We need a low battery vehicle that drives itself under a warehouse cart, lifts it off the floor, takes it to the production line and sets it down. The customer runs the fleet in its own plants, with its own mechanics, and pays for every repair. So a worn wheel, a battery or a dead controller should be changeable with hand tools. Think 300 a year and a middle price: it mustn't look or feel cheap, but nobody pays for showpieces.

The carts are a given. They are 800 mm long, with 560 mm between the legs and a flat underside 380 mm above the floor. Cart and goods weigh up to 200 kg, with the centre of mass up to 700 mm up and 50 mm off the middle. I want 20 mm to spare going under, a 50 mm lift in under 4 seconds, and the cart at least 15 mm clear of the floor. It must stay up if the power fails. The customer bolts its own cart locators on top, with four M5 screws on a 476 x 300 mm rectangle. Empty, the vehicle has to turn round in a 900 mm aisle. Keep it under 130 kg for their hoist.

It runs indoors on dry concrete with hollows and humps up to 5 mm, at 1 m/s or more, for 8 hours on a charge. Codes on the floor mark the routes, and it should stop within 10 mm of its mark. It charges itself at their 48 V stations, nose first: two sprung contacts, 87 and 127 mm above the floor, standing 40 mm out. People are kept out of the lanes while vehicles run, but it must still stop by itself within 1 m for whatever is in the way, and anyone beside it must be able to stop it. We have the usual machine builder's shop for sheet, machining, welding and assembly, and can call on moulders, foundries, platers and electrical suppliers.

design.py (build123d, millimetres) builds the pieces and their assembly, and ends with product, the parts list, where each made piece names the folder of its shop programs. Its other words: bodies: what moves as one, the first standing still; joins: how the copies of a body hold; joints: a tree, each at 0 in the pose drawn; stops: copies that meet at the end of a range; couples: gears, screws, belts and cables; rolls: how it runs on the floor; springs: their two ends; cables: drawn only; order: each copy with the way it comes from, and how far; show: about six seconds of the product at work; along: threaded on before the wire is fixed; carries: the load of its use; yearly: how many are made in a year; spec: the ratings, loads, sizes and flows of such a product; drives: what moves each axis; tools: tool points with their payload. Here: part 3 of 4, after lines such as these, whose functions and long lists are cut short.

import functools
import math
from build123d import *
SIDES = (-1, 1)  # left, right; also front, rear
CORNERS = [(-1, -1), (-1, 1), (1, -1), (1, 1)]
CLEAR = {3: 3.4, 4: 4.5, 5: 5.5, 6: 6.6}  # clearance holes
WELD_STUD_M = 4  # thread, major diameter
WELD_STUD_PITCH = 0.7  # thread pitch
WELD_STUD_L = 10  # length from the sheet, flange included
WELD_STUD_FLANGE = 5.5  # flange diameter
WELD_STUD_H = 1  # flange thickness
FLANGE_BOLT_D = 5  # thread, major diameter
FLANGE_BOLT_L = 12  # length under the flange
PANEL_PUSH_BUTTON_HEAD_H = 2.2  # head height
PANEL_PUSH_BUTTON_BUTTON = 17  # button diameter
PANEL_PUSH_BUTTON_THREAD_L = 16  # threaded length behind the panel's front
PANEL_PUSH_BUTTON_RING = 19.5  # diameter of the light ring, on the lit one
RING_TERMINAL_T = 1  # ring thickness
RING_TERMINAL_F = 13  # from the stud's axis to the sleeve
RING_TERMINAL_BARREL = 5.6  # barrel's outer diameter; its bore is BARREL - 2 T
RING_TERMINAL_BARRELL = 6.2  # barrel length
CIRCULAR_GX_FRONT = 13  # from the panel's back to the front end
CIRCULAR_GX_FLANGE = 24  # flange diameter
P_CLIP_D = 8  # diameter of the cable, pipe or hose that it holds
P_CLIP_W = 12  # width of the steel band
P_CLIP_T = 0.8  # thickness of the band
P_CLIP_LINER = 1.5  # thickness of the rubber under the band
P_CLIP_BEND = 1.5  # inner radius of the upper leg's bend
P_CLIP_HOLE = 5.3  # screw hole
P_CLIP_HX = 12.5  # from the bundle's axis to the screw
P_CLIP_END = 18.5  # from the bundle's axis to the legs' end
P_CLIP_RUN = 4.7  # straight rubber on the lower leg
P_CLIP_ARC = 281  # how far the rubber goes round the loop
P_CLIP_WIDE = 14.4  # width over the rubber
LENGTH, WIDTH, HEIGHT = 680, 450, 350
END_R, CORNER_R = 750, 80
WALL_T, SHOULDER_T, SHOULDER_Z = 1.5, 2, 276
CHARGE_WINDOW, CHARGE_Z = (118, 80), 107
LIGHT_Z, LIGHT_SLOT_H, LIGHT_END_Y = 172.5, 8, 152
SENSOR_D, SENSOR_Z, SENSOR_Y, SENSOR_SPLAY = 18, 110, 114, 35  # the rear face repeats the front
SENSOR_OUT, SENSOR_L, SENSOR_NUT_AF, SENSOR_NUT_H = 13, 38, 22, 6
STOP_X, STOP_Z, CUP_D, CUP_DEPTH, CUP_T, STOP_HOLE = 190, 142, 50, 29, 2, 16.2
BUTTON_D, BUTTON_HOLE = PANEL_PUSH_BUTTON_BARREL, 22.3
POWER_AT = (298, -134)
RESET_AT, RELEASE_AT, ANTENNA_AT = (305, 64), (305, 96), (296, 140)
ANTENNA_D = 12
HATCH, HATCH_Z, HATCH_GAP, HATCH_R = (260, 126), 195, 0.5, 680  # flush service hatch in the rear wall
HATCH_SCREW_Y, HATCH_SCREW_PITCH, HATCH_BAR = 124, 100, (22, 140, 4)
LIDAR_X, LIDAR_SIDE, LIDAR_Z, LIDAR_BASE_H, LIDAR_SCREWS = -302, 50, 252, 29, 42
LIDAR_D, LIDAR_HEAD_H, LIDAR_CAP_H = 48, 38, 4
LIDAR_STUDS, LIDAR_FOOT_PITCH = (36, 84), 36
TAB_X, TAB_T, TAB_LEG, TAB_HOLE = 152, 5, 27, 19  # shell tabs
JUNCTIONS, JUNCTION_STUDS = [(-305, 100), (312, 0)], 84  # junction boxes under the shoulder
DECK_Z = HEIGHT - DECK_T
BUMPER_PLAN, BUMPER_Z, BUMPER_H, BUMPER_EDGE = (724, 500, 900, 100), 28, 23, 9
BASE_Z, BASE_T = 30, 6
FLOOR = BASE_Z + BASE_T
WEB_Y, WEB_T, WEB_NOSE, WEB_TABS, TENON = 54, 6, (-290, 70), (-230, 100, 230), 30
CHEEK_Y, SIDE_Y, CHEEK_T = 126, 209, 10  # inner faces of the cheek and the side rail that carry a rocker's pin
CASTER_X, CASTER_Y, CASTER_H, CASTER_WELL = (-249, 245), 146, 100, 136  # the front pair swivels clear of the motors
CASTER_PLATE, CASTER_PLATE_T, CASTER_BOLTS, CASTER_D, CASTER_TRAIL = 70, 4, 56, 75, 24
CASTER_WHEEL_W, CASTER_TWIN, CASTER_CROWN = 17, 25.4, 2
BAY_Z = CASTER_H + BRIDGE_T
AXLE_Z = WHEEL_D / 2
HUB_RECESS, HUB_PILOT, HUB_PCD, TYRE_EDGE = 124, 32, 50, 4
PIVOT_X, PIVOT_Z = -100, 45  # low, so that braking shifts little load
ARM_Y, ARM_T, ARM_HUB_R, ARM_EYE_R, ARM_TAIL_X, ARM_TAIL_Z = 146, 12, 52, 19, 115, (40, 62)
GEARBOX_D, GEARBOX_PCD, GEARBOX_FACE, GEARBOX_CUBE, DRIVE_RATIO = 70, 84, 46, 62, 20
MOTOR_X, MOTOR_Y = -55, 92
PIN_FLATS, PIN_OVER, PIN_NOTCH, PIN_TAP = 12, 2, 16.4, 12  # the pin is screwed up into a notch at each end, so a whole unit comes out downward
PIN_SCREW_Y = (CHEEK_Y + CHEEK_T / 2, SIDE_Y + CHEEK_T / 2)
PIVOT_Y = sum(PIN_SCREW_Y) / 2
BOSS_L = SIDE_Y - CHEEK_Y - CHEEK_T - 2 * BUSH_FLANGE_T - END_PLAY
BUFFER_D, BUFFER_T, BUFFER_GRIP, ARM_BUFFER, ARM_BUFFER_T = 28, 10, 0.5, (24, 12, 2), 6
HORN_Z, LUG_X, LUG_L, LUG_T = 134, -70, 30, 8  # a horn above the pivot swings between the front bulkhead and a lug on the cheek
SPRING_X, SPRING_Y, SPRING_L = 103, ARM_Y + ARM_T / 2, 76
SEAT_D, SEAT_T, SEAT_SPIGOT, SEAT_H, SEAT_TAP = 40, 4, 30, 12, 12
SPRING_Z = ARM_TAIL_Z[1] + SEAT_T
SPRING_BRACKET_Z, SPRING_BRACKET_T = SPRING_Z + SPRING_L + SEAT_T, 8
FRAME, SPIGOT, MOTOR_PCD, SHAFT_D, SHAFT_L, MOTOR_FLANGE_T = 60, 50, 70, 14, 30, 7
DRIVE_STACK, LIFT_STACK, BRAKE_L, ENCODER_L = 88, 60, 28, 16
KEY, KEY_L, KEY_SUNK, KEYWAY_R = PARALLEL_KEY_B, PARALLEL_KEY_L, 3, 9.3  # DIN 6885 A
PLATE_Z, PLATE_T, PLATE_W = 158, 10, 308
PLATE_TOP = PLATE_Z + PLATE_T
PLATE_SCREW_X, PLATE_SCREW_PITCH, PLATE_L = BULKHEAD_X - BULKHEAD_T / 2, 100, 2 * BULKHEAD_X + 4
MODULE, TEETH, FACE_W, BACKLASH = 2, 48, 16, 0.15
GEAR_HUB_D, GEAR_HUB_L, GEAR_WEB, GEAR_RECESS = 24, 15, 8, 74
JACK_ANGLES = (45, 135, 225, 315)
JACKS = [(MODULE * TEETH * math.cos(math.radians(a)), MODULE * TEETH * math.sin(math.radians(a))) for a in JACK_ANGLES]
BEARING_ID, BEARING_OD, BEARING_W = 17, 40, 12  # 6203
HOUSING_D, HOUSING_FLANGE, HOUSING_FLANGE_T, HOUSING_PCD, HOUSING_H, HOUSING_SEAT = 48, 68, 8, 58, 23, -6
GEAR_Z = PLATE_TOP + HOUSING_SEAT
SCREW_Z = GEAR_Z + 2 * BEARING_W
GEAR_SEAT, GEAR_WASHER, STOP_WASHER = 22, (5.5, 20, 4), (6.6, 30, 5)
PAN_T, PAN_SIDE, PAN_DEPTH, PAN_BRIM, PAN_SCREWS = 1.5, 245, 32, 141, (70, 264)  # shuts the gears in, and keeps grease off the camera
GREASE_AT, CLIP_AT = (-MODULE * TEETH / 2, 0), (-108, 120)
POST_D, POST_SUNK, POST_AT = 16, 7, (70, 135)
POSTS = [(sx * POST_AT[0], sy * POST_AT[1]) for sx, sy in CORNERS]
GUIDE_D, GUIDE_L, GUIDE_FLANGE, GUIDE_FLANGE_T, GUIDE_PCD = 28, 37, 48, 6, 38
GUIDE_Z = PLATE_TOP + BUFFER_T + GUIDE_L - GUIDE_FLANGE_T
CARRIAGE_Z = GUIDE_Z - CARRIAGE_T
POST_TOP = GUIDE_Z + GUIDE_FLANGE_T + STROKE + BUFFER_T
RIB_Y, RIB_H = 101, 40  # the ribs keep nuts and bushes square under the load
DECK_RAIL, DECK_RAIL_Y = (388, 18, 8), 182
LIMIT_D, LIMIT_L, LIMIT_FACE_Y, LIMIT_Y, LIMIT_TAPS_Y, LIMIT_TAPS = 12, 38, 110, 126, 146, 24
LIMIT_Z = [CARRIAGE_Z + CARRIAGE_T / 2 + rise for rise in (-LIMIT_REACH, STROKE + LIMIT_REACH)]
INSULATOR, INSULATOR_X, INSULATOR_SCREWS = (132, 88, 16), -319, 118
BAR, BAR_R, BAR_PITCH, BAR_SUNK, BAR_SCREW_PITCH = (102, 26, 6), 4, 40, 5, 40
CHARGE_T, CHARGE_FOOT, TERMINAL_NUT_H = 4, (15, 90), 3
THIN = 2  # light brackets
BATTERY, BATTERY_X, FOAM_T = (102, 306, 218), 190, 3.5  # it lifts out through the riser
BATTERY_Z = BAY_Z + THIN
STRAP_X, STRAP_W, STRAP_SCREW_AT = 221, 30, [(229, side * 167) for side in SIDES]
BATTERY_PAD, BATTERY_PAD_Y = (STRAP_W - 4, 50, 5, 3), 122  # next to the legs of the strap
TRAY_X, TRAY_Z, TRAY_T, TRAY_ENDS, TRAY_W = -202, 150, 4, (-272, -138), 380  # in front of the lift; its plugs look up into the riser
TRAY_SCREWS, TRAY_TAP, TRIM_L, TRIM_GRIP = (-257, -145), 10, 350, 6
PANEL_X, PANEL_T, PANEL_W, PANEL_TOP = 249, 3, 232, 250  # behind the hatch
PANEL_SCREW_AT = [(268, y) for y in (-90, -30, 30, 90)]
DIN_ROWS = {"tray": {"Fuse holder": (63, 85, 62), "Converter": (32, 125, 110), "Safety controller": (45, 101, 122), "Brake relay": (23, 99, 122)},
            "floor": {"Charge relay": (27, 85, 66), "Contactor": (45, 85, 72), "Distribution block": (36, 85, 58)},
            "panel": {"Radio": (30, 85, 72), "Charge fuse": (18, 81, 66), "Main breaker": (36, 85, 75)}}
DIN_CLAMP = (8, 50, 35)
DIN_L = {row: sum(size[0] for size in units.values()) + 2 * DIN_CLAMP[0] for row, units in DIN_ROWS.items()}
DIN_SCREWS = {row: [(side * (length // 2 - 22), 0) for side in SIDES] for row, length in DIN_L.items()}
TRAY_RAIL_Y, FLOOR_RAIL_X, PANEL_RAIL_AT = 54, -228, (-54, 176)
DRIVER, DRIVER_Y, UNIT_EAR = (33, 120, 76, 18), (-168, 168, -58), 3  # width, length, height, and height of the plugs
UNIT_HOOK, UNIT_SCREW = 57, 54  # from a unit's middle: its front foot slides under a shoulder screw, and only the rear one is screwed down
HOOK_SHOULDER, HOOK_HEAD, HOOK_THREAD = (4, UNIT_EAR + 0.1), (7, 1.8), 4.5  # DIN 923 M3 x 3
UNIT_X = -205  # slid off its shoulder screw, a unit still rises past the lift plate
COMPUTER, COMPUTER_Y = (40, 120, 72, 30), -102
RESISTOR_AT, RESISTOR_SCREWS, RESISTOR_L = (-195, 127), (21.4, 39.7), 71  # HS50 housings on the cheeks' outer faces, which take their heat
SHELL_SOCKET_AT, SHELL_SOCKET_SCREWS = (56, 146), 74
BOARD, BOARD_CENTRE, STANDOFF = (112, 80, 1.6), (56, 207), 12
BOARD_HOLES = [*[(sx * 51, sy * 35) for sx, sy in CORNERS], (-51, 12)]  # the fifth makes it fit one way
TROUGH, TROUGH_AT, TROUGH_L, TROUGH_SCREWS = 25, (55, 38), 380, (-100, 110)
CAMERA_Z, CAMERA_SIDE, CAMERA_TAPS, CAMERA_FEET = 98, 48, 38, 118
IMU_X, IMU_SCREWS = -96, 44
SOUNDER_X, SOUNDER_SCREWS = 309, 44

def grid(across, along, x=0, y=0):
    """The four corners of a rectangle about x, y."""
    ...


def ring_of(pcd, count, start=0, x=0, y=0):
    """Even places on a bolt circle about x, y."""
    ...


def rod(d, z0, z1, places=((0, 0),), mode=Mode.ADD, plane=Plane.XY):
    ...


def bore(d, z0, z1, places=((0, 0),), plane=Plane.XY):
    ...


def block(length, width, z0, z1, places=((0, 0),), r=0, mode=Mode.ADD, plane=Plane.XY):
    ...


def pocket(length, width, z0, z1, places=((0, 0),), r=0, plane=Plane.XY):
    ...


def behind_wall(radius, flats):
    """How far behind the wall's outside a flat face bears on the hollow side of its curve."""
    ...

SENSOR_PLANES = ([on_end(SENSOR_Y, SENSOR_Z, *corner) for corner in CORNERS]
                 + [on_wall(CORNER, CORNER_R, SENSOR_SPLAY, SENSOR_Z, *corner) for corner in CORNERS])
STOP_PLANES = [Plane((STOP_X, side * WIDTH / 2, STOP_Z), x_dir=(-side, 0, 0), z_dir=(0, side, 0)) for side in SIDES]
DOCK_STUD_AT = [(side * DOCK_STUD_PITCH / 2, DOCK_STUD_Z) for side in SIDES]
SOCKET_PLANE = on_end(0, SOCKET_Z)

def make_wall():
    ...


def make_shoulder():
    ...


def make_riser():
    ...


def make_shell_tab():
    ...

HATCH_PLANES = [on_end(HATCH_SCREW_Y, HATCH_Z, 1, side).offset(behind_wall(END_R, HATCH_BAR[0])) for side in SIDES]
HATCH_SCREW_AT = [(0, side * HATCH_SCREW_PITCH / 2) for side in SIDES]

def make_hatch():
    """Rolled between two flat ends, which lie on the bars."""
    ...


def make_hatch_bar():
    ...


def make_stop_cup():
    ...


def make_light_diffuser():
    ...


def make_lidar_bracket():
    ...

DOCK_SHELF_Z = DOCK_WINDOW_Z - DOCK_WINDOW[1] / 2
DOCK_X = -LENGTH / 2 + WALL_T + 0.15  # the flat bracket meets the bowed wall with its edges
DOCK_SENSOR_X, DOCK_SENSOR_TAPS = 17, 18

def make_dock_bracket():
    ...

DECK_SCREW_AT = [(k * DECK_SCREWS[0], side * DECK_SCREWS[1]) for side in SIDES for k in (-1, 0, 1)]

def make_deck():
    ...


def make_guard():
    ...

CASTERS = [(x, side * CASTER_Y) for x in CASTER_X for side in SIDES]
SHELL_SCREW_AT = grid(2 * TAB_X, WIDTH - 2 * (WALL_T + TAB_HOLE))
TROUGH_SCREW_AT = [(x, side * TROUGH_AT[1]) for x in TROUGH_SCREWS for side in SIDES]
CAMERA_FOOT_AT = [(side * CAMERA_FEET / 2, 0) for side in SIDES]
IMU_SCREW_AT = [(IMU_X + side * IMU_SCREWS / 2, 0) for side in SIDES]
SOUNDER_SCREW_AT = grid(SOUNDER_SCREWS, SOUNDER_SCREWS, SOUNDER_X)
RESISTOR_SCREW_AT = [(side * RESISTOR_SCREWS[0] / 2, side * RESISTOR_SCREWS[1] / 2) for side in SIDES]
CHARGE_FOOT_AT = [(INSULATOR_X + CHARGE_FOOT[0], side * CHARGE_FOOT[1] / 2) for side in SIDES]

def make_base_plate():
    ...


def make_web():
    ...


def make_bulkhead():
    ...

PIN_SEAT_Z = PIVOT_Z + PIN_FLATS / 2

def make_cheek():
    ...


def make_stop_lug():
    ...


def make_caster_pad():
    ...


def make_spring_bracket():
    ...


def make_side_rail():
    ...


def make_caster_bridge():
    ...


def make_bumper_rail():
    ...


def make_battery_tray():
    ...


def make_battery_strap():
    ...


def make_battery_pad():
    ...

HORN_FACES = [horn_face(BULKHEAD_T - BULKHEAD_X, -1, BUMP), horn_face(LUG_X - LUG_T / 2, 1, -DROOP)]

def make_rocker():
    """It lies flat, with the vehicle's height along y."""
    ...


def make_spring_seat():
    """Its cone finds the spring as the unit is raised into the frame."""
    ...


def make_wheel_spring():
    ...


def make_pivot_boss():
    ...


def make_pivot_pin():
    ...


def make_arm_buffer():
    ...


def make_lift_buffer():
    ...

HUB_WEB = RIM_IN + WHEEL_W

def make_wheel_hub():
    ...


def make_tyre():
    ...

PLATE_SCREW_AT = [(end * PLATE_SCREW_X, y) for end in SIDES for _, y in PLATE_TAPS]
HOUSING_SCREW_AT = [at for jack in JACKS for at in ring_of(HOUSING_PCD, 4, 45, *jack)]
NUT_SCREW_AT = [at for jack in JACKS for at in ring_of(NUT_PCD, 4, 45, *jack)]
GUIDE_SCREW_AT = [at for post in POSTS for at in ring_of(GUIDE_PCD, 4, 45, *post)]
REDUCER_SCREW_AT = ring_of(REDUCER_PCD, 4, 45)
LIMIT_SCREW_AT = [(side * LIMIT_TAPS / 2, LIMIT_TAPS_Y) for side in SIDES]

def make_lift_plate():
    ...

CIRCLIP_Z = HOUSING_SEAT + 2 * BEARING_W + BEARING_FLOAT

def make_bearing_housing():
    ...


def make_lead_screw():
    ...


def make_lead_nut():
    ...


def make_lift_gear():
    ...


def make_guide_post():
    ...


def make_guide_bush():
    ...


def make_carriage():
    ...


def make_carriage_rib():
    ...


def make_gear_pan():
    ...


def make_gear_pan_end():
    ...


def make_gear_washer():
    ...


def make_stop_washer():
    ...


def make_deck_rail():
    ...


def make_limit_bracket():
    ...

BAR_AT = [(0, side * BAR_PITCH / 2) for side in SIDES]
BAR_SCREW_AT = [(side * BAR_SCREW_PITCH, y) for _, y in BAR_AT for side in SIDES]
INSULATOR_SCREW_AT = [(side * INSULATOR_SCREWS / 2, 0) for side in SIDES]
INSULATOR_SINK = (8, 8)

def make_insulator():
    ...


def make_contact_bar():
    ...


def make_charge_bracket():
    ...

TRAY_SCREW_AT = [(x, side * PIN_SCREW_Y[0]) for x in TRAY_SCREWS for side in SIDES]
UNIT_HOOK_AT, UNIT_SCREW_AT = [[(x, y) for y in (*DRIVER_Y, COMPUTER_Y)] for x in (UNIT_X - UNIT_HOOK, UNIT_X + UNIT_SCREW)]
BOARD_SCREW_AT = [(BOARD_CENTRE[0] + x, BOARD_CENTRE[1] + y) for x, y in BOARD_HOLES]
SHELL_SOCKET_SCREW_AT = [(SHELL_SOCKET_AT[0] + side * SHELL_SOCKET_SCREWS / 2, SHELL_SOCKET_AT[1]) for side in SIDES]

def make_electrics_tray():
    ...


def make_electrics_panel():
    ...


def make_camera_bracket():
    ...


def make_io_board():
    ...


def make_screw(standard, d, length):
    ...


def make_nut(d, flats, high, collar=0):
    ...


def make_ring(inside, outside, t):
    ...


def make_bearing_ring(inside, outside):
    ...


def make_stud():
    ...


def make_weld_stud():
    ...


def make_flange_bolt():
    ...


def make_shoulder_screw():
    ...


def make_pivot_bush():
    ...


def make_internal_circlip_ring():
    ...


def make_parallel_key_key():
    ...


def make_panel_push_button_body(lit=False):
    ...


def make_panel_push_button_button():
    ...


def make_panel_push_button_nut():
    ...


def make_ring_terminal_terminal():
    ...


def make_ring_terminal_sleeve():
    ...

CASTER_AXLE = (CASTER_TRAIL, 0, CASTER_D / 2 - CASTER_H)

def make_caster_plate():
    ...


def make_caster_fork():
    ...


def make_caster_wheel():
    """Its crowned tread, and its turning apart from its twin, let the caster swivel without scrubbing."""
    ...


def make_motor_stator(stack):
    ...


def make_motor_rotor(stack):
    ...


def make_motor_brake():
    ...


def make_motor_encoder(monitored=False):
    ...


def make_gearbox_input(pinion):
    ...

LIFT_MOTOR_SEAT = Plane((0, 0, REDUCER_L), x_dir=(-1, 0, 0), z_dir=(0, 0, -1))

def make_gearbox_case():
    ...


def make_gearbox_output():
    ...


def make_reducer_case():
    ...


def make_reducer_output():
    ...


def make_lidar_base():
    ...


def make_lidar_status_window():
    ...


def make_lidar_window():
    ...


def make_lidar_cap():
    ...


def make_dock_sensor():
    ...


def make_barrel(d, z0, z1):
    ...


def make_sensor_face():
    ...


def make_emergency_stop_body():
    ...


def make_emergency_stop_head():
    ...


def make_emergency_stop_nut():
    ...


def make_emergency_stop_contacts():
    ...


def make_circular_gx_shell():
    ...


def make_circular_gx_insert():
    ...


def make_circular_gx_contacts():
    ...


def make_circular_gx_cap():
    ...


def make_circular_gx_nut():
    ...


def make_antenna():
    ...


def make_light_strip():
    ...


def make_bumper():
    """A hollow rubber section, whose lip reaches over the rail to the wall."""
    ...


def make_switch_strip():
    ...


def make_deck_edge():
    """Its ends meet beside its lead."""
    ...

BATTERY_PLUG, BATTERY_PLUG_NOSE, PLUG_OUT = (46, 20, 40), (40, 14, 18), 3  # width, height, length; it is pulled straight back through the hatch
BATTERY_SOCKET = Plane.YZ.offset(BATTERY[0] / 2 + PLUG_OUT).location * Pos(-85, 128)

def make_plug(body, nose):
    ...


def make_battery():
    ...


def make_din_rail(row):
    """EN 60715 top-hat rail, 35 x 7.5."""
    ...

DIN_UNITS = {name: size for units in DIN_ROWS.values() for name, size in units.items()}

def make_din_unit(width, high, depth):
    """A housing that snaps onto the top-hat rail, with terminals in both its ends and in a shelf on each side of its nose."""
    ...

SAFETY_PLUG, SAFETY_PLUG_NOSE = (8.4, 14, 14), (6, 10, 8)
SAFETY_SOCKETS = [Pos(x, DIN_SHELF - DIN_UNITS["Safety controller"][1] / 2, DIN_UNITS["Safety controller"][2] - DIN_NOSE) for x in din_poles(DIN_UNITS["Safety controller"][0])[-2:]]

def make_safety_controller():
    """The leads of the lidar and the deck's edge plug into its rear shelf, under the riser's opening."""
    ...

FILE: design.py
PLUG_COLUMNS, PLUG_ROWS = 18, 22
UNIT_PLUGS = [(side * PLUG_COLUMNS / 2, (row - 1.5) * PLUG_ROWS) for side in SIDES for row in range(4)]


def make_tray_unit(width, length, high, plug):
    """A finned case with keyed plugs in its top, on a foot with an open slot and a screw hole."""
    with BuildPart() as unit:
        block(width, length, 0, UNIT_EAR, r=3)
        block(width, length - 24, UNIT_EAR, high)
        for z in range(12, high - 12, 10):
            pocket(6, length, z, z + 5, [(side * width / 2, 0) for side in SIDES])
        block(12, 14, high, high + plug, UNIT_PLUGS, 1)
        bore(CLEAR[4], 0, UNIT_EAR, [(0, UNIT_HOOK), (0, -UNIT_SCREW)])
        pocket(CLEAR[4], length - 2 * UNIT_HOOK, 0, UNIT_EAR, [(0, length / 2)])
    return unit.part


RESISTOR_H = 15


def make_resistor():
    with BuildPart() as resistor:
        block(28, 49, 0, 2, r=2)
        block(14, 49, 2, RESISTOR_H)
        fillet(resistor.edges().filter_by(Axis.Y).group_by(Axis.Z)[-1], 3)
        rod(5, -RESISTOR_L / 2, RESISTOR_L / 2, [(0, RESISTOR_H / 2)], plane=Plane.XZ)  # sleeved terminals
        bore(CLEAR[3], 0, 2, RESISTOR_SCREW_AT)
    return resistor.part


SHELL_SOCKET, SHELL_PLUG_H = (62, 30, 22), 28


def make_shell_socket():
    length, width, high = SHELL_SOCKET
    with BuildPart() as socket:
        block(SHELL_SOCKET_SCREWS + 10, width + 4, 0, UNIT_EAR, r=3)
        block(length, width, UNIT_EAR, high, r=4)
        pocket(length - 6, width - 6, high - 10, high, r=2)
        bore(CLEAR[4], 0, UNIT_EAR, [(side * SHELL_SOCKET_SCREWS / 2, 0) for side in SIDES])
    return socket.part


def make_shell_plug():
    length, width, _ = SHELL_SOCKET
    with BuildPart() as plug:
        block(length, width, 0, SHELL_PLUG_H, r=4)
        block(length - 6.2, width - 6.2, -9, 0, r=2)
    return plug.part


def make_p_clip_band():
    r, b = P_CLIP_D / 2 + P_CLIP_LINER + P_CLIP_T / 2, P_CLIP_BEND + P_CLIP_T / 2  # to the middle of the band: the loop, the upper leg's bend
    zl, zu = r + P_CLIP_T / 2, 1.5 * P_CLIP_T + 0.2
    fall = math.asin((zl - zu - b) / (r + b))
    xb = (r + b) * math.cos(fall)
    deg = math.degrees(fall)
    with BuildPart() as band:
        with BuildLine(Plane.XZ) as path:
            Line((P_CLIP_END, P_CLIP_T / 2), (0, P_CLIP_T / 2))
            CenterArc((0, zl), r, -90, -270 - deg)
            CenterArc((xb, zu + b), b, 180 - deg, 90 + deg)
            Line((xb, zu), (P_CLIP_END, zu))
        with BuildSketch(Plane(origin=(P_CLIP_END, 0, P_CLIP_T / 2), x_dir=(0, 1, 0), z_dir=(-1, 0, 0))):
            Rectangle(P_CLIP_W, P_CLIP_T)
        sweep(path=path.line)
        with Locations((P_CLIP_HX, 0)):
            Cylinder(P_CLIP_HOLE / 2, 10, mode=Mode.SUBTRACT)
        fillet(band.edges().filter_by(Axis.Z).group_by(Axis.X)[-1], 0.4 * P_CLIP_W)  # the legs' rounded ends
    return band.part


def make_p_clip_liner():
    r = P_CLIP_D / 2 + P_CLIP_LINER  # the band's inside
    zl = r + P_CLIP_T
    with BuildPart() as liner:
        with BuildSketch(Plane.YZ) as channel:  # a channel that grips the band's edges
            with Locations((0, (P_CLIP_T + P_CLIP_LINER - 0.8) / 2)):
                Rectangle(P_CLIP_WIDE, P_CLIP_T + P_CLIP_LINER + 0.8)
            with Locations((0, P_CLIP_T / 2)):
                Rectangle(P_CLIP_W + 0.1, P_CLIP_T + 0.1, mode=Mode.SUBTRACT)
            with Locations((0, -0.5)):
                Rectangle(P_CLIP_W - 4, 1.2, mode=Mode.SUBTRACT)
        extrude(amount=P_CLIP_RUN)
        revolve(channel.sketch, axis=Axis((0, 0, zl), (0, 1, 0)), revolution_arc=P_CLIP_ARC)
        split(bisect_by=Plane.XY)  # the screw presses the lips flat on the face below
    return liner.part


def make_edge_trim():
    with BuildPart() as trim:
        block(TRAY_T + 3, TRIM_L, -TRIM_GRIP, 2)
        fillet(trim.edges().filter_by(Axis.Y).group_by(Axis.Z)[-1], 2)
        pocket(TRAY_T, TRIM_L, -TRIM_GRIP, 0)
    return trim.part


def make_trough():
    with BuildPart() as trough:
        block(TROUGH_L, TROUGH, 0, TROUGH)
        pocket(TROUGH_L, TROUGH - 3, 1.5, TROUGH - 1.5)
        pocket(TROUGH_L, TROUGH - 7, 1.5, TROUGH)
        pocket(8, TROUGH, 8, TROUGH, [(k * 40, 0) for k in range(-4, 5)])
        bore(CLEAR[4], 0, 1.5, [(x - TROUGH_AT[0], 0) for x in TROUGH_SCREWS])
    return trough.part


def make_camera():
    with BuildPart() as camera:
        block(CAMERA_SIDE, CAMERA_SIDE, 0, 22, r=4)
        rod(36, -5, 0)  # ring light
        bore(16, -5, 2)  # the lens lies in it
        bore(3, 0, 6, grid(CAMERA_TAPS, CAMERA_TAPS))
        rod(10, -CAMERA_SIDE / 2 - 6, 0, [(0, 12)], plane=Plane.YZ)  # plug
    return camera.part


def make_imu():
    with BuildPart() as imu:
        block(IMU_SCREWS + 12, 32, 0, UNIT_EAR, r=3)
        block(32, 32, UNIT_EAR, 18, r=2)
        bore(CLEAR[4], 0, UNIT_EAR, [(side * IMU_SCREWS / 2, 0) for side in SIDES])
    return imu.part


def make_sounder():
    with BuildPart() as sounder:
        block(SOUNDER_SCREWS + 10, SOUNDER_SCREWS + 10, 0, UNIT_EAR, r=4)
        rod(52, UNIT_EAR, 14)
        rod(30, 14, 24)
        bore(47, 0, 4)
        bore(CLEAR[4], 0, UNIT_EAR, grid(SOUNDER_SCREWS, SOUNDER_SCREWS))
    return sounder.part


PORT_ROW, PORT_PITCH, PORT_Z, JUNCTION_L, JUNCTION_H = 7, 16, 32, 70, 18
JUNCTION_PORTS = [(row * PORT_ROW, (k - 1.5) * PORT_PITCH) for k in range(4) for row in SIDES]
JUNCTION_STUD_AT = [(0, side * JUNCTION_STUDS / 2) for side in SIDES]


def make_junction_box():
    with BuildPart() as box:
        block(30, JUNCTION_STUDS + 12, 0, UNIT_EAR, r=4)
        block(30, JUNCTION_L, UNIT_EAR, JUNCTION_H, r=3)
        rod(10, JUNCTION_H, PORT_Z, JUNCTION_PORTS)  # M8 plugs
        bore(WELD_STUD_FLANGE + 0.5, 0, WELD_STUD_H + 0.3, JUNCTION_STUD_AT)
        bore(CLEAR[4], 0, UNIT_EAR, JUNCTION_STUD_AT)
    return box.part


# ---------------------------------------------------------------- where the pieces stand

FLIP = Rot(180, 0, 0)
HALF_TURNS = {-1: Rot(0, 0, 180), 1: Rot(0, 0, 0)}

LIGHTS = [Pos(0, 0, LIGHT_Z) * Rot(*turn) for turn in ((0, 0, 180), (0, 180, 0), (180, 0, 0), (0, 0, 0))]
ARMS = [Plane((0, side * ARM_Y, AXLE_Z), x_dir=(1, 0, 0), z_dir=(0, side, 0)).location for side in SIDES]
ROCKERS = [Plane.XZ.offset(-side * (ARM_Y + ARM_T / 2) - ARM_T / 2).location for side in SIDES]
PIVOTS = [Plane((PIVOT_X, side * PIVOT_Y, PIVOT_Z), x_dir=(1, 0, 0), z_dir=(0, side, 0)).location for side in SIDES]
ARM_BUFFERS = [Pos(0, side * SPRING_Y, 0) * face.location for side in SIDES for face in HORN_FACES]
SPRING_AT = [(SPRING_X, side * SPRING_Y) for side in SIDES]
SEATS = [Pos(x, y, z) * turn for z, turn in ((ARM_TAIL_Z[1], Location()), (SPRING_BRACKET_Z, FLIP)) for x, y in SPRING_AT]
RESISTORS = [Plane((RESISTOR_AT[0], side * (CHEEK_Y + CHEEK_T), RESISTOR_AT[1]), x_dir=(0, 0, 1), z_dir=(0, side, 0)).location for side in SIDES]
BATTERY_PLUG_AT = Pos(BATTERY_X, 0, BATTERY_Z) * BATTERY_SOCKET
WHEELS = [arm * Pos(0, 0, GEARBOX_FACE) for arm in ARMS]
WHEEL_MOTORS = [Plane((MOTOR_X, side * MOTOR_Y, AXLE_Z), x_dir=(0, 0, 1), z_dir=(1, 0, 0)).location for side in SIDES]
REDUCER = Pos(0, 0, PLATE_TOP)
LIFT_MOTOR = REDUCER * LIFT_MOTOR_SEAT.location
SPINDLES = [Pos(x, y, 0) * Rot(0, 0, 2 * angle + 180) for (x, y), angle in zip(JACKS, JACK_ANGLES)]  # turned to mesh
HALF_TOOTH = Rot(0, 0, 180 / TEETH)
GEARS = [place * Pos(0, 0, GEAR_Z) for place in [*SPINDLES, HALF_TOOTH]]
KEY_FLOOR = Plane((SHAFT_D / 2 - KEY_SUNK, 0, 0), x_dir=(0, 0, 1), z_dir=(1, 0, 0)).location
CUPS = [plane.offset(-CUP_DEPTH).location for plane in STOP_PLANES]
BUTTONS = {"Power": Pos(*POWER_AT, SHOULDER_Z), "Reset": Pos(*RESET_AT, SHOULDER_Z), "Release": Pos(*RELEASE_AT, SHOULDER_Z)}
SOCKET_AT = SOCKET_PLANE.offset(behind_wall(END_R, CIRCULAR_GX_FLANGE)).location
HATCH_SEATS = [plane.location for plane in HATCH_PLANES]
LIDAR = Pos(LIDAR_X, 0, LIDAR_Z)
DOCK = Pos(DOCK_X, 0, DOCK_SHELF_Z)
LIMITS = [Plane((0, LIMIT_FACE_Y, z), x_dir=(1, 0, 0), z_dir=(0, -1, 0)).location for z in LIMIT_Z]
CLIP = Pos(*CLIP_AT, PLATE_TOP) * Rot(0, 0, 90) * Pos(-P_CLIP_HX, 0, 0)
CHARGER = Plane((INSULATOR_X, 0, CHARGE_Z), x_dir=(0, -1, 0), z_dir=(-1, 0, 0)).location
TERMINALS = [CHARGER * Pos(x, y, -TERMINAL_NUT_H) * FLIP for x, y in BAR_AT]
TERMINAL_MOUTH = (RING_TERMINAL_F + RING_TERMINAL_BARRELL - 1, 0, RING_TERMINAL_BARREL / 2)
BAR_FACE = INSULATOR[2] - BAR_SUNK + BAR[2]
BOXES = [Pos(x, y, SHOULDER_Z - SHOULDER_T) * Rot(0, 180, 0) for x, y in JUNCTIONS]
TRAY = Plane((TRAY_X, 0, TRAY_Z), x_dir=(0, 1, 0), z_dir=(0, 0, 1)).location
PANEL = Plane.YZ.offset(PANEL_X).location
DRIVERS = [TRAY * Pos(y, TRAY_X - UNIT_X, 0) for y in DRIVER_Y]
COMPUTER_AT = TRAY * Pos(COMPUTER_Y, TRAY_X - UNIT_X, 0)
BOARD_AT = PANEL * Pos(*BOARD_CENTRE, STANDOFF - PANEL_T)
SHELL_PLUG_AT = PANEL * Pos(*SHELL_SOCKET_AT, SHELL_SOCKET[2])
RAILS = {"tray": TRAY * Pos(TRAY_RAIL_Y, 0, 0), "floor": Pos(FLOOR_RAIL_X, 0, FLOOR), "panel": PANEL * Pos(*PANEL_RAIL_AT, 0)}
DIN_AT = {}
for row, units in DIN_ROWS.items():
    start = DIN_CLAMP[0] - DIN_L[row] / 2
    for name, (width, _, _) in units.items():
        DIN_AT[name] = RAILS[row] * Pos(start + width / 2, 0, 0)
        start += width
SAFETY_PLUGS = [DIN_AT["Safety controller"] * socket for socket in SAFETY_SOCKETS]


def at(places, z, piece, frame=Location(), turn=Location()):
    """Copies of a piece on a pattern, at the height z of a frame."""
    return [frame * Pos(x, y, z) * turn * piece for x, y in places]


def each(frames, piece, z=0, turn=Location()):
    return [frame * Pos(0, 0, z) * turn * piece for frame in frames]


def cap(d, length):
    return make_screw("ISO4762", d, length)


def button(d, length):
    return make_screw("ISO7380", d, length)


def sunk(d, length):
    return make_screw("ISO10642", d, length)


if __name__ == "__main__":
    sensors = [plane.location for plane in SENSOR_PLANES]
    sensor_nut = make_nut(SENSOR_D, SENSOR_NUT_AF, SENSOR_NUT_H)
    casters = [Pos(x, y, CASTER_H) for x, y in CASTERS]
    power, reset, release = BUTTONS.values()
    web, bulkhead, cheek, side_rail = make_web(), make_bulkhead(), make_cheek(), make_side_rail()
    tab, bush, deck_rail, resistor = make_shell_tab(), make_pivot_bush(), make_deck_rail(), make_resistor()
    button_body, button_cap, button_nut = make_panel_push_button_body(), make_panel_push_button_button(), make_panel_push_button_nut()
    inner_ring, outer_ring = make_bearing_ring(BEARING_ID, 24.4), make_bearing_ring(24.6, BEARING_OD)
    lift_buffer, caster_wheel, end_clamp, weld_stud = make_lift_buffer(), make_caster_wheel(), make_din_unit(*DIN_CLAMP), make_weld_stud()
    assembly = Compound(children=[
        Pos(0, 0, BASE_Z) * make_base_plate(),  # Base plate
        *[Pos(0, side * WEB_Y, 0) * Rot(90, 0, 0) * web for side in SIDES],  # Web
        *[Pos(end * PLATE_SCREW_X, 0, 0) * bulkhead for end in SIDES],  # Bulkhead
        *[Pos(0, side * PIN_SCREW_Y[0], 0) * cheek for side in SIDES],  # Cheek
        *each([Pos(LUG_X, side * (CHEEK_Y + LUG_L / 2), HORN_Z) * Rot(0, 90, 0) for side in SIDES], make_stop_lug()),  # Stop lug
        *each(casters[:2], make_caster_pad()),  # Caster pad
        *at(SPRING_AT, SPRING_BRACKET_Z, make_spring_bracket()),  # Spring bracket
        *[Pos(0, side * PIN_SCREW_Y[1], 0) * side_rail for side in SIDES],  # Side rail
        Pos(0, 0, CASTER_H) * make_caster_bridge(),  # Caster bridge
        Pos(BATTERY_X, 0, BAY_Z) * make_battery_tray(),  # Battery tray
        Pos(0, 0, BUMPER_Z) * make_bumper_rail(),  # Bumper rail
        Pos(0, 0, BUMPER_Z) * make_bumper(),  # Bumper
        Pos(0, 0, BUMPER_Z) * make_switch_strip(),  # Bumper switch strip
        *each(casters, make_caster_plate()),  # Caster plate
        *each(casters, make_caster_fork()),  # Caster fork
        *[caster * Pos(*CASTER_AXLE) * Pos(0, side * CASTER_TWIN / 2, 0) * caster_wheel for caster in casters for side in SIDES],  # Caster wheel
        *[screw for caster in casters for screw in at(grid(CASTER_BOLTS, CASTER_BOLTS), -CASTER_PLATE_T, cap(6, 12), caster, FLIP)],  # Caster screw, thread lock

        *each(ROCKERS, make_rocker()),  # Rocker
        *each(ARM_BUFFERS, make_arm_buffer()),  # Arm buffer
        *each(SEATS, make_spring_seat()),  # Spring seat
        *each(SEATS, cap(6, 20), SEAT_H),  # Seat screw, thread lock
        *at(SPRING_AT, SPRING_Z, make_wheel_spring()),  # Wheel spring
        *each(PIVOTS, make_pivot_boss(), -BOSS_L / 2),  # Pivot boss
        *[pivot * turn * Pos(0, 0, BOSS_L / 2) * bush for pivot in PIVOTS for turn in (FLIP, Location())],  # Pivot bush
        *each(PIVOTS, make_pivot_pin()),  # Pivot pin
        *at([(PIVOT_X, side * y) for side in SIDES for y in PIN_SCREW_Y], PIN_SEAT_Z - PIN_FLATS, cap(6, 20), turn=FLIP),  # Pin screw, thread lock
        *each(ARMS, make_gearbox_case()),  # Wheel gearbox case
        *each(ARMS, make_gearbox_output()),  # Wheel gearbox output
        *each(WHEEL_MOTORS, make_gearbox_input(42)),  # Wheel gearbox input
        *[screw for arm in ARMS for screw in at(ring_of(GEARBOX_PCD, 6), ARM_T, cap(6, 20), arm)],  # Gearbox screw
        *each(WHEEL_MOTORS, make_motor_stator(DRIVE_STACK)),  # Wheel motor stator
        *each(WHEEL_MOTORS, make_motor_rotor(DRIVE_STACK)),  # Wheel motor rotor
        *each(WHEEL_MOTORS, make_motor_brake(), -DRIVE_STACK),  # Wheel motor brake
        *each(WHEEL_MOTORS, make_motor_encoder(monitored=True), -DRIVE_STACK - BRAKE_L),  # Wheel motor encoder
        *[screw for motor in [*WHEEL_MOTORS, LIFT_MOTOR] for screw in at(ring_of(MOTOR_PCD, 4, 45), -MOTOR_FLANGE_T, cap(5, 16), motor, FLIP)],  # Motor screw
        *each(WHEELS, make_wheel_hub()),  # Wheel hub
        *each(WHEELS, make_tyre()),  # Tyre
        *[screw for wheel in WHEELS for screw in at(ring_of(HUB_PCD, 8), HUB_WEB, cap(5, 16), wheel)],  # Wheel screw, thread lock

        REDUCER * make_lift_plate(),  # Lift plate
        *at(PLATE_SCREW_AT, PLATE_TOP, cap(6, 20)),  # Lift plate screw
        *at(JACKS, PLATE_TOP, make_bearing_housing()),  # Bearing housing
        *at(HOUSING_SCREW_AT, PLATE_TOP + HOUSING_FLANGE_T, cap(5, 16)),  # Housing screw
        *[spindle * Pos(0, 0, SCREW_Z - k * BEARING_W) * inner_ring for spindle in SPINDLES for k in (1, 2)],  # Bearing inner ring
        *[spindle * Pos(0, 0, SCREW_Z - k * BEARING_W) * outer_ring for spindle in SPINDLES for k in (1, 2)],  # Bearing outer ring
        *at(JACKS, PLATE_TOP + CIRCLIP_Z, make_internal_circlip_ring()),  # Bearing circlip
        *each(SPINDLES, make_lead_screw(), SCREW_Z),  # Lead screw
        *each(GEARS, make_lift_gear()),  # Lift gear
        *each(GEARS, make_parallel_key_key(), -GEAR_SEAT / 2, KEY_FLOOR),  # Gear key
        *each(GEARS, make_gear_washer(), -GEAR_HUB_L - GEAR_WEB - GEAR_WASHER[2]),  # Gear washer
        *each(GEARS, cap(5, 16), -GEAR_HUB_L - GEAR_WEB - GEAR_WASHER[2], FLIP),  # Gear screw, thread lock
        REDUCER * make_reducer_case(),  # Lift reducer case
        REDUCER * HALF_TOOTH * make_reducer_output(),  # Lift reducer output
        LIFT_MOTOR * make_gearbox_input(45),  # Lift reducer input
        *at(REDUCER_SCREW_AT, PLATE_Z, cap(5, 20), turn=FLIP),  # Reducer screw
        LIFT_MOTOR * make_motor_stator(LIFT_STACK),  # Lift motor stator
        LIFT_MOTOR * make_motor_rotor(LIFT_STACK),  # Lift motor rotor
        LIFT_MOTOR * Pos(0, 0, -LIFT_STACK) * make_motor_brake(),  # Lift motor brake
        LIFT_MOTOR * Pos(0, 0, -LIFT_STACK - BRAKE_L) * make_motor_encoder(),  # Lift motor encoder
        *at(POSTS, PLATE_TOP - POST_SUNK, make_guide_post()),  # Guide post
        *at(POSTS, PLATE_Z, cap(6, 16), turn=FLIP),  # Post screw, thread lock
        *at(POSTS, POST_TOP + STOP_WASHER[2], cap(6, 16)),  # Post screw, thread lock
        *at(POSTS, POST_TOP, make_stop_washer()),  # Stop washer
        *at(POSTS, PLATE_TOP, lift_buffer),  # Lift buffer
        *at(POSTS, POST_TOP - BUFFER_T, lift_buffer),  # Lift buffer
        Pos(0, LIMIT_Y, PLATE_TOP) * make_limit_bracket(),  # Limit bracket
        *at(LIMIT_SCREW_AT, PLATE_TOP + 3, cap(5, 10)),  # Limit bracket screw
        *each(LIMITS, make_barrel(LIMIT_D, -LIMIT_L, 0)),  # Lift limit sensor
        *[limit * Pos(0, 0, LIMIT_FACE_Y - LIMIT_Y + k) * make_nut(LIMIT_D, 17, 4) for k in (0, -7) for limit in LIMITS],  # Limit sensor nut
        CLIP * make_p_clip_band(),  # P-clip band
        CLIP * make_p_clip_liner(),  # P-clip liner
        *at([CLIP_AT], PLATE_TOP + 2 * P_CLIP_T + 0.2, cap(5, 10)),  # P-clip screw, thread lock
        Pos(0, 0, PLATE_Z) * make_gear_pan(),  # Gear pan
        *each([HALF_TURNS[end] * Plane.YZ.location * Pos(0, PLATE_Z - PAN_DEPTH + PAN_T) for end in SIDES], make_gear_pan_end(), PAN_SIDE / 2 - PAN_T),  # Gear pan end
        *at(grid(*PAN_SCREWS), PLATE_Z - PAN_T, cap(5, 10), turn=FLIP),  # Pan screw, thread lock
        Pos(0, 0, CARRIAGE_Z) * make_carriage(),  # Carriage
        *each([Pos(0, side * RIB_Y, GUIDE_Z) * Rot(90, 0, 0) for side in SIDES], make_carriage_rib()),  # Carriage rib
        *[HALF_TURNS[side] * Pos(0, DECK_RAIL_Y, DECK_Z) * deck_rail for side in SIDES],  # Deck rail
        *each(SPINDLES, make_lead_nut(), CARRIAGE_Z),  # Lead nut
        *at(NUT_SCREW_AT, GUIDE_Z, make_ring(5.3, 10, 1)),  # Lead nut washer
        *at(NUT_SCREW_AT, GUIDE_Z + 1, cap(5, 14)),  # Lead nut screw, thread lock
        *at(POSTS, GUIDE_Z, make_guide_bush()),  # Guide bush
        *at(GUIDE_SCREW_AT, GUIDE_Z + GUIDE_FLANGE_T, cap(4, 12)),  # Guide bush screw, thread lock
        Pos(0, 0, DECK_Z) * make_deck(),  # Deck
        Pos(0, 0, DECK_Z) * make_guard(),  # Guard
        Pos(0, 0, DECK_Z) * make_deck_edge(),  # Deck safety edge
        *at(DECK_SCREW_AT, HEIGHT, sunk(6, 16)),  # Deck screw

        Location() * make_wall(),  # Wall
        Pos(0, 0, SHOULDER_Z - SHOULDER_T) * make_shoulder(),  # Shoulder
        Location() * make_riser(),  # Riser
        *[Pos(sx * TAB_X, sy * (WIDTH / 2 - WALL_T), FLOOR) * HALF_TURNS[sy] * tab for sx, sy in CORNERS],  # Shell tab
        *at(SHELL_SCREW_AT, BASE_Z, make_flange_bolt(), turn=FLIP),  # Shell screw
        *each(CUPS, make_stop_cup(), CUP_DEPTH - WALL_T),  # Stop cup
        *each(CUPS, make_emergency_stop_body()),  # Emergency stop body
        *each(CUPS, make_emergency_stop_head()),  # Emergency stop head
        *each(CUPS, make_emergency_stop_contacts()),  # Emergency stop contacts
        *each(CUPS, make_emergency_stop_nut()),  # Emergency stop nut
        *each(LIGHTS, make_light_diffuser()),  # Light diffuser
        *each(LIGHTS, make_light_strip()),  # Light strip
        *each(sensors, make_barrel(SENSOR_D, SENSOR_OUT - SENSOR_L, SENSOR_OUT - 3)),  # Obstacle sensor
        *each(sensors, make_sensor_face()),  # Obstacle sensor face
        *each(sensors, sensor_nut),  # Sensor nut
        *each(sensors[:4], sensor_nut, behind_wall(END_R, SENSOR_NUT_AF), FLIP),  # Sensor nut
        *each(sensors[4:], sensor_nut, behind_wall(CORNER_R, SENSOR_NUT_AF), FLIP),  # Sensor nut
        LIDAR * make_lidar_bracket(),  # Lidar bracket
        *at(grid(*LIDAR_STUDS, LIDAR_X), SHOULDER_Z, make_stud(), turn=FLIP),  # Lidar stud
        *at(grid(*LIDAR_STUDS, LIDAR_X), SHOULDER_Z - SHOULDER_T - THIN, make_nut(3, 5.5, 2.4, 1.6), turn=FLIP),  # Lidar bracket nut
        LIDAR * make_lidar_base(),  # Lidar base
        LIDAR * make_lidar_status_window(),  # Lidar status window
        LIDAR * Pos(0, 0, LIDAR_BASE_H) * make_lidar_window(),  # Lidar window
        LIDAR * Pos(0, 0, LIDAR_BASE_H + LIDAR_HEAD_H) * make_lidar_cap(),  # Lidar cap
        *at(grid(LIDAR_SCREWS, LIDAR_SCREWS), LIDAR_BASE_H + 3, button(3, 8), LIDAR),  # Lidar window screw
        *at([(side * LIDAR_FOOT_PITCH / 2, 0) for side in SIDES], -THIN, button(3, 6), LIDAR, FLIP),  # Lidar screw, thread lock
        DOCK * make_dock_bracket(),  # Dock bracket
        *at(DOCK_STUD_AT, DOCK_X - WALL_T, make_stud(), Plane.YZ.location),  # Dock stud
        *at(DOCK_STUD_AT, DOCK_X + THIN, make_nut(3, 5.5, 2.4, 1.6), Plane.YZ.location),  # Dock bracket nut
        DOCK * Pos(DOCK_SENSOR_X, 0, 0) * make_dock_sensor(),  # Docking sensor
        *at([(DOCK_SENSOR_X, side * DOCK_SENSOR_TAPS / 2) for side in SIDES], -THIN, button(3, 6), DOCK, FLIP),  # Docking sensor screw
        power * make_panel_push_button_body(lit=True),  # Power button body
        power * Pos(0, 0, PANEL_PUSH_BUTTON_HEAD_H - 1) * make_ring(PANEL_PUSH_BUTTON_BUTTON + 0.2, PANEL_PUSH_BUTTON_RING, 1),  # Power button light
        power * button_cap,  # Power button
        power * button_nut,  # Power button nut
        reset * button_body,  # Reset button body
        reset * button_cap,  # Reset button
        reset * button_nut,  # Reset button nut
        release * button_body,  # Release button body
        release * button_cap,  # Release button
        release * button_nut,  # Release button nut
        Pos(*ANTENNA_AT, SHOULDER_Z) * make_antenna(),  # Antenna
        Pos(*ANTENNA_AT, SHOULDER_Z - SHOULDER_T - 4) * make_nut(ANTENNA_D, 17, 4),  # Antenna nut
        SOCKET_AT * make_circular_gx_shell(),  # Charging socket
        SOCKET_AT * make_circular_gx_insert(),  # Charging socket insert
        SOCKET_AT * make_circular_gx_contacts(),  # Charging socket contacts
        SOCKET_PLANE.location * Pos(0, 0, -2) * make_circular_gx_nut(),  # Charging socket nut
        SOCKET_AT * Pos(0, 0, CIRCULAR_GX_FRONT) * make_circular_gx_cap(),  # Charging socket cap
        *[stud for box in BOXES for stud in at(JUNCTION_STUD_AT, 0, weld_stud, box)],  # Junction stud
        *each(BOXES, make_junction_box()),  # Junction box
        *[nut for box in BOXES for nut in at(JUNCTION_STUD_AT, UNIT_EAR, make_nut(4, 7, 3.2, 1.8), box)],  # Junction nut
        *each(HATCH_SEATS, make_hatch_bar(), -HATCH_BAR[2]),  # Hatch bar
        Pos(0, 0, HATCH_Z) * make_hatch(),  # Hatch
        *[screw for seat in HATCH_SEATS for screw in at(HATCH_SCREW_AT, WALL_T, button(4, 6), seat)],  # Hatch screw

        Pos(INSULATOR_X, 0, FLOOR) * make_charge_bracket(),  # Charge bracket
        *at(CHARGE_FOOT_AT, FLOOR + CHARGE_T, cap(5, 10)),  # Charge bracket screw, thread lock
        CHARGER * make_insulator(),  # Insulator
        *at(INSULATOR_SCREW_AT, INSULATOR[2] - INSULATOR_SINK[1], cap(4, 12), CHARGER),  # Insulator screw
        *at(BAR_AT, BAR_FACE - BAR[2], make_contact_bar(), CHARGER),  # Contact bar
        *at(BAR_SCREW_AT, BAR_FACE, sunk(5, 16), CHARGER),  # Bar screw
        *at(BAR_AT, BAR_FACE, sunk(6, 25), CHARGER),  # Terminal screw
        *each(TERMINALS, make_nut(6, 10, TERMINAL_NUT_H), -TERMINAL_NUT_H),  # Terminal nut
        *each(TERMINALS, make_ring_terminal_terminal()),  # Ring terminal
        *each(TERMINALS, make_ring_terminal_sleeve()),  # Ring terminal sleeve
        *each(TERMINALS, make_nut(6, 10, TERMINAL_NUT_H), RING_TERMINAL_T),  # Terminal nut
        Pos(BATTERY_X, 0, BATTERY_Z) * make_battery(),  # Battery
        BATTERY_PLUG_AT * make_plug(BATTERY_PLUG, BATTERY_PLUG_NOSE),  # Battery plug
        *at([(STRAP_X, side * BATTERY_PAD_Y) for side in SIDES], BATTERY_Z + BATTERY[2] + FOAM_T - BATTERY_PAD[2], make_battery_pad()),  # Battery pad
        Pos(STRAP_X, 0, BAY_Z) * make_battery_strap(),  # Battery strap
        *at(STRAP_SCREW_AT, BAY_Z + THIN, cap(5, 10)),  # Strap screw, thread lock
        Pos(0, 0, TRAY_Z) * make_electrics_tray(),  # Electrics tray
        *at(TRAY_SCREW_AT, TRAY_Z, cap(5, 12)),  # Tray screw, thread lock
        Pos(TRAY_ENDS[0], 0, TRAY_Z - TRAY_T / 2) * Rot(0, -90, 0) * make_edge_trim(),  # Edge trim
        Pos(PANEL_X, 0, 0) * make_electrics_panel(),  # Electrics panel
        *at(PANEL_SCREW_AT, BAY_Z + PANEL_T, cap(5, 10)),  # Panel screw, thread lock
        RAILS["tray"] * make_din_rail("tray"),  # Tray DIN rail
        RAILS["floor"] * make_din_rail("floor"),  # Floor DIN rail
        RAILS["panel"] * make_din_rail("panel"),  # Panel DIN rail
        *[screw for row, rail in RAILS.items() for screw in at(DIN_SCREWS[row], 1, button(4, 5), rail)],  # DIN rail screw
        DIN_AT["Fuse holder"] * make_din_unit(*DIN_UNITS["Fuse holder"]),  # Fuse holder
        DIN_AT["Converter"] * make_din_unit(*DIN_UNITS["Converter"]),  # Converter
        DIN_AT["Safety controller"] * make_safety_controller(),  # Safety controller
        *each(SAFETY_PLUGS, make_plug(SAFETY_PLUG, SAFETY_PLUG_NOSE)),  # Safety plug
        DIN_AT["Brake relay"] * make_din_unit(*DIN_UNITS["Brake relay"]),  # Brake relay
        DIN_AT["Charge relay"] * make_din_unit(*DIN_UNITS["Charge relay"]),  # Charge relay
        DIN_AT["Contactor"] * make_din_unit(*DIN_UNITS["Contactor"]),  # Contactor
        DIN_AT["Distribution block"] * make_din_unit(*DIN_UNITS["Distribution block"]),  # Distribution block
        DIN_AT["Main breaker"] * make_din_unit(*DIN_UNITS["Main breaker"]),  # Main breaker
        DIN_AT["Charge fuse"] * make_din_unit(*DIN_UNITS["Charge fuse"]),  # Charge fuse
        DIN_AT["Radio"] * make_din_unit(*DIN_UNITS["Radio"]),  # Radio
        *[rail * Pos(end * (DIN_L[row] - DIN_CLAMP[0]) / 2, 0, 0) * end_clamp for row, rail in RAILS.items() for end in SIDES],  # Rail end clamp
        *each(DRIVERS, make_tray_unit(*DRIVER)),  # Servo driver
        COMPUTER_AT * make_tray_unit(*COMPUTER),  # Computer
        *at(UNIT_HOOK_AT, TRAY_Z, make_shoulder_screw()),  # Unit shoulder screw, thread lock
        *at(UNIT_SCREW_AT, TRAY_Z + UNIT_EAR, cap(4, 8)),  # Unit screw
        RESISTORS[0] * resistor,  # Braking resistor
        RESISTORS[1] * resistor,  # Precharge resistor
        *[screw for place in RESISTORS for screw in at(RESISTOR_SCREW_AT, 2, cap(3, 8), place)],  # Resistor screw
        PANEL * Pos(*SHELL_SOCKET_AT, 0) * make_shell_socket(),  # Shell socket
        *at(SHELL_SOCKET_SCREW_AT, UNIT_EAR, button(4, 6), PANEL),  # Shell socket screw, thread lock
        SHELL_PLUG_AT * make_shell_plug(),  # Shell plug
        *at(BOARD_SCREW_AT, -PANEL_T, make_ring(3, 4.2, STANDOFF), PANEL),  # Standoff
        BOARD_AT * make_io_board(),  # IO board

        *at(BOARD_HOLES, BOARD[2], button(3, 6), BOARD_AT),  # Board screw
        *at([(TROUGH_AT[0], side * TROUGH_AT[1]) for side in SIDES], FLOOR, make_trough()),  # Wiring trough
        *at(TROUGH_SCREW_AT, FLOOR + 1.5, button(4, 8)),  # Trough screw
        Pos(0, 0, FLOOR) * make_camera_bracket(),  # Camera bracket
        *at(CAMERA_FOOT_AT, FLOOR + THIN, cap(4, 8)),  # Camera bracket screw
        Pos(0, 0, CAMERA_Z) * make_camera(),  # Floor camera
        *at(grid(CAMERA_TAPS, CAMERA_TAPS), CAMERA_Z - THIN, button(3, 6), turn=FLIP),  # Camera screw, thread lock
        Pos(IMU_X, 0, FLOOR) * make_imu(),  # Inertial unit
        Pos(SOUNDER_X, 0, FLOOR) * make_sounder(),  # Sounder
        *at(IMU_SCREW_AT + SOUNDER_SCREW_AT, FLOOR + UNIT_EAR, cap(4, 8)),  # Fitting screw
    ])


# ---------------------------------------------------------------- the product

def made(material, finish, **more):
    return {"material": material, "finish": finish, **more}


def unit(name, material, finish, grams, *threads):
    return {"bought": name, "material": material, "finish": finish, "grams": grams, **({"threads": list(threads)} if threads else {})}


def thread(male, d, pitch, z0, z1, x=0, y=0):
    return {"male": male, "d": d, "pitch": pitch, "from": [x, y, z0], "to": [x, y, z1]}


def tapped(d, z0, z1, places, plane=Plane.XY):
    pitch = {3: 0.5, 5: 0.8, 6: 1}[d]
    return [{"male": False, "d": d, "pitch": pitch, "from": list(plane.from_local_coords((x, y, z0))), "to": list(plane.from_local_coords((x, y, z1)))} for x, y in places]


def panel_nut(d, pitch, flats, high, finish="nickel"):
    grams = round(0.0085 * high * (0.866 * flats ** 2 - 0.785 * d ** 2), 1)
    return unit(f"mounting nut M{d} x {pitch}, {flats} across flats, supplied with its device", "brass", finish, grams, thread(False, d, pitch, 0, high))


def button_pieces(prefix, name):
    return {f"{prefix} button body": unit(name, "stainless steel 304", "stainless steel", 28.8, thread(True, BUTTON_D, 1, 0, -PANEL_PUSH_BUTTON_THREAD_L)),
            f"{prefix} button": unit(name, "stainless steel 304", "stainless steel", 4.8),
            f"{prefix} button nut": unit(name, "nickel brass", "nickel", 5, thread(False, BUTTON_D, 1, -SHOULDER_T, -SHOULDER_T - 3))}


def motor_pieces(prefix, name, stator_grams, rotor_grams):
    return {f"{prefix} stator": unit(name, "aluminium", "black paint", stator_grams), f"{prefix} rotor": unit(name, "steel", "bright steel", rotor_grams),
            f"{prefix} brake": unit(name, "steel", "dark grey paint", 400), f"{prefix} encoder": unit(name, "PA6-GF30", "black plastic", 60)}


S235, DC01, C45 = "mild steel S235", "steel DC01", "steel C45"
YELLOW, BLACK, ZINC = "#e9e900 paint", "black paint", "zinc steel"
WHEEL_MOTOR = "servo motor 60 frame, 48 V 400 W, 1.27 N m, 3000 rpm, spring brake 1.5 N m, encoder 2500 lines with a safety-rated sin/cos track"
LIFT_MOTOR_NAME = "servo motor 60 frame, 48 V 200 W, 0.64 N m, 3000 rpm, spring brake 1.5 N m, encoder 2500 lines"
GEARBOX = "right-angle planetary wheel gearbox 20:1, flange output on taper roller bearings, lip seal, 4 kN radial"
REDUCER_NAME = "planetary reducer 60, 10:1, keyed shaft 14"
CASTER = "twin-wheel swivel castor, plate 70 x 70, two crowned polyurethane wheels 75 x 17 on ball bearings, 100 high, 150 kg"
STOP = "emergency stop button 16 mm, 30 mm head, twist release, 2 NC"
SOCKET = "GX aviation connector, 20 mm panel socket, reverse type with 4 sunk female contacts, 250 V, 10 A"
POWER_BUTTON = "stainless on-off switch for a 22 mm hole, latching, 5 A, with a green 24 V light ring"
EDGE = "hollow EPDM safety edge, made to length with bent corners, one 2-wire strip with 8k2 end resistor"
SHELL_CONNECTOR = "latching rectangular connector, 24 poles, 10 A, keyed"
P_CLIP = "P-clip 8 mm, band 12 wide, rubber-lined steel, M5"
LIDAR_NAME = "lidar 2D obstacle scanner, 24 V 4 W, 10 m, Ethernet and two protective field outputs"
TERMINAL = "crimp ring terminal M6, yellow, 4-6 mm2"
SENSOR = "photoelectric obstacle sensor M18, short body, 24 V PNP normally closed, 0.8 m"
PACK = "LiFePO4 battery pack 48 V 32 Ah, with BMS protection and thermistors, 50 A, 100 A for 10 s, and its keyed 75 A plug with four signal pins"
CONTROLLER = "DIN rail safety controller 24 V, speed monitor for two encoders (SLS, SS1), 20 safe inputs, two of them for 8k2 edges, 6 two-channel outputs, keyed plugs"

MADE = {
    "Base plate": made(S235, BLACK), "Web": made(S235, BLACK), "Bulkhead": made(S235, BLACK), "Caster bridge": made(S235, BLACK),
    "Cheek": made(S235, BLACK), "Side rail": made(S235, BLACK), "Battery tray": made(DC01, BLACK), "Bumper rail": made(DC01, BLACK),
    "Caster pad": made(S235, BLACK), "Stop lug": made(S235, BLACK), "Spring bracket": made(S235, BLACK),
    "Rocker": made(S235, ZINC), "Pivot boss": made(S235, ZINC), "Spring seat": made(S235, ZINC), "Wheel spring": made("spring steel", "blackened steel"),
    "Pivot pin": made("alloy steel 42CrMo4", "blackened steel"), "Arm buffer": made("rubber NR", "black rubber"),
    "Wheel hub": made("aluminium 6061-T6", "aluminium"), "Tyre": made("TPU", "#e8c020 plastic"),
    "Lift plate": made(S235, ZINC), "Bearing housing": made("aluminium 6061-T6", "aluminium"),
    "Lead screw": made(C45, "bright steel"), "Lead nut": made("phosphor bronze", "bronze"), "Guide bush": made("phosphor bronze", "bronze"),
    "Lift gear": made(C45, "blackened steel"), "Guide post": made("hardened shaft steel", "ground steel"),
    "Lift buffer": made("rubber NR", "black rubber"), "Limit bracket": made(S235, ZINC),
    "Gear pan": made(DC01, BLACK), "Gear pan end": made(DC01, BLACK), "Gear washer": made(S235, ZINC), "Stop washer": made(S235, ZINC),
    "Carriage": made(S235, "grey paint"), "Carriage rib": made(S235, "grey paint"), "Deck rail": made(S235, "grey paint"),
    "Deck": made(S235, "#555557 paint"), "Guard": made(DC01, "#555557 paint"),
    "Wall": made(DC01, YELLOW), "Shoulder": made(DC01, YELLOW), "Riser": made(DC01, YELLOW), "Shell tab": made(S235, YELLOW), "Stop cup": made(S235, YELLOW),
    "Hatch": made(DC01, YELLOW), "Hatch bar": made(S235, YELLOW),
    "Light diffuser": made("acrylic", "#1414f0 plastic"), "Lidar bracket": made(DC01, ZINC), "Dock bracket": made(DC01, ZINC),
    "Charge bracket": made(S235, ZINC), "Insulator": made("phenolic laminate", "#0aa014 plastic"), "Contact bar": made("brass C360", "brass"),
    "Battery pad": made("foam", "black foam"), "Battery strap": made(DC01, ZINC), "Electrics tray": made(S235, ZINC), "Electrics panel": made(S235, ZINC),
    "Camera bracket": made(DC01, ZINC), "IO board": made("FR4", "green"),
}

STANDARD = {
    "ISO4762 M3x8": ["Resistor screw"], "ISO4762 M4x8": ["Unit screw", "Camera bracket screw", "Fitting screw"],
    "ISO4762 M4x12": ["Insulator screw", "Guide bush screw, thread lock"],
    "ISO4762 M5x10": ["Pan screw, thread lock", "P-clip screw, thread lock", "Limit bracket screw", "Charge bracket screw, thread lock", "Strap screw, thread lock", "Panel screw, thread lock"],
    "ISO4762 M5x12": ["Tray screw, thread lock"], "ISO4762 M5x14": ["Lead nut screw, thread lock"], "ISO7089 M5": ["Lead nut washer"],
    "ISO4762 M5x16": ["Motor screw", "Wheel screw, thread lock", "Housing screw", "Gear screw, thread lock"],
    "ISO4762 M5x20": ["Reducer screw"], "ISO4762 M6x12": ["Caster screw, thread lock"],
    "ISO4762 M6x16": ["Post screw, thread lock"], "ISO4762 M6x20": ["Gearbox screw", "Lift plate screw", "Pin screw, thread lock", "Seat screw, thread lock"],
    "STUD M3x8": ["Lidar stud", "Dock stud"], "ISO10511 M3": ["Lidar bracket nut", "Dock bracket nut"], "ISO10511 M4": ["Junction nut"],
    "ISO7380 M3x6": ["Lidar screw, thread lock", "Docking sensor screw", "Board screw", "Camera screw, thread lock"],
    "ISO7380 M4x5": ["DIN rail screw"], "ISO7380 M4x6": ["Hatch screw", "Shell socket screw, thread lock"], "ISO7380 M4x8": ["Trough screw"],
    "STANDOFF M3x12": ["Standoff"], "BEARING 6203": ["Bearing inner ring", "Bearing outer ring"],
}

BOUGHT = {
    **{piece: {"bought": standard} for standard, pieces in STANDARD.items() for piece in pieces},
    "Deck screw": {"bought": "ISO10642 M6x16", "finish": "blackened steel"},
    "Bar screw": {"bought": "ISO10642 M5x16", "material": "brass", "finish": "brass"},
    "Terminal screw": {"bought": "ISO10642 M6x25", "material": "brass", "finish": "brass"},
    "Terminal nut": {"bought": "ISO4035 M6", "material": "brass", "finish": "brass"},  # the lug is clamped between two, clear of the insulator
    "Shell screw": unit("hex flange bolt M5 x 12, class 8.8, zinc plated, DIN 6921", "steel", ZINC, 4.4, thread(True, FLANGE_BOLT_D, 0.8, 0, -FLANGE_BOLT_L)),
    "Unit shoulder screw, thread lock": unit("slotted pan head screw with shoulder DIN 923 M3 x 3", "steel", ZINC, 1, thread(True, 3, 0.5, 0, -HOOK_THREAD)),
    "Junction stud": unit("capacitor-discharge weld stud M4 x 10, ISO 13918 PT", "steel", "copper", 1, thread(True, WELD_STUD_M, WELD_STUD_PITCH, 2, WELD_STUD_L)),
    "Bearing circlip": unit("bore circlip DIN 472 40 x 1.75, groove 42.5 x 1.85", "spring steel", "blackened steel", 4.966),
    "Gear key": unit("parallel key DIN6885 A 5 x 5 x 16, steel C45", C45, "bright steel", 2.93),
    "Pivot bush": unit("wrapped bronze bush with flange, PTFE-lined, 16 x 18 x 12", "bronze", "bronze", 7),
    "Caster plate": unit(CASTER, "steel", ZINC, 330), "Caster fork": unit(CASTER, "steel", ZINC, 420), "Caster wheel": unit(CASTER, "polyurethane", "#e8c020 plastic", 180),
    **motor_pieces("Wheel motor", WHEEL_MOTOR, 950, 400), **motor_pieces("Lift motor", LIFT_MOTOR_NAME, 650, 290),
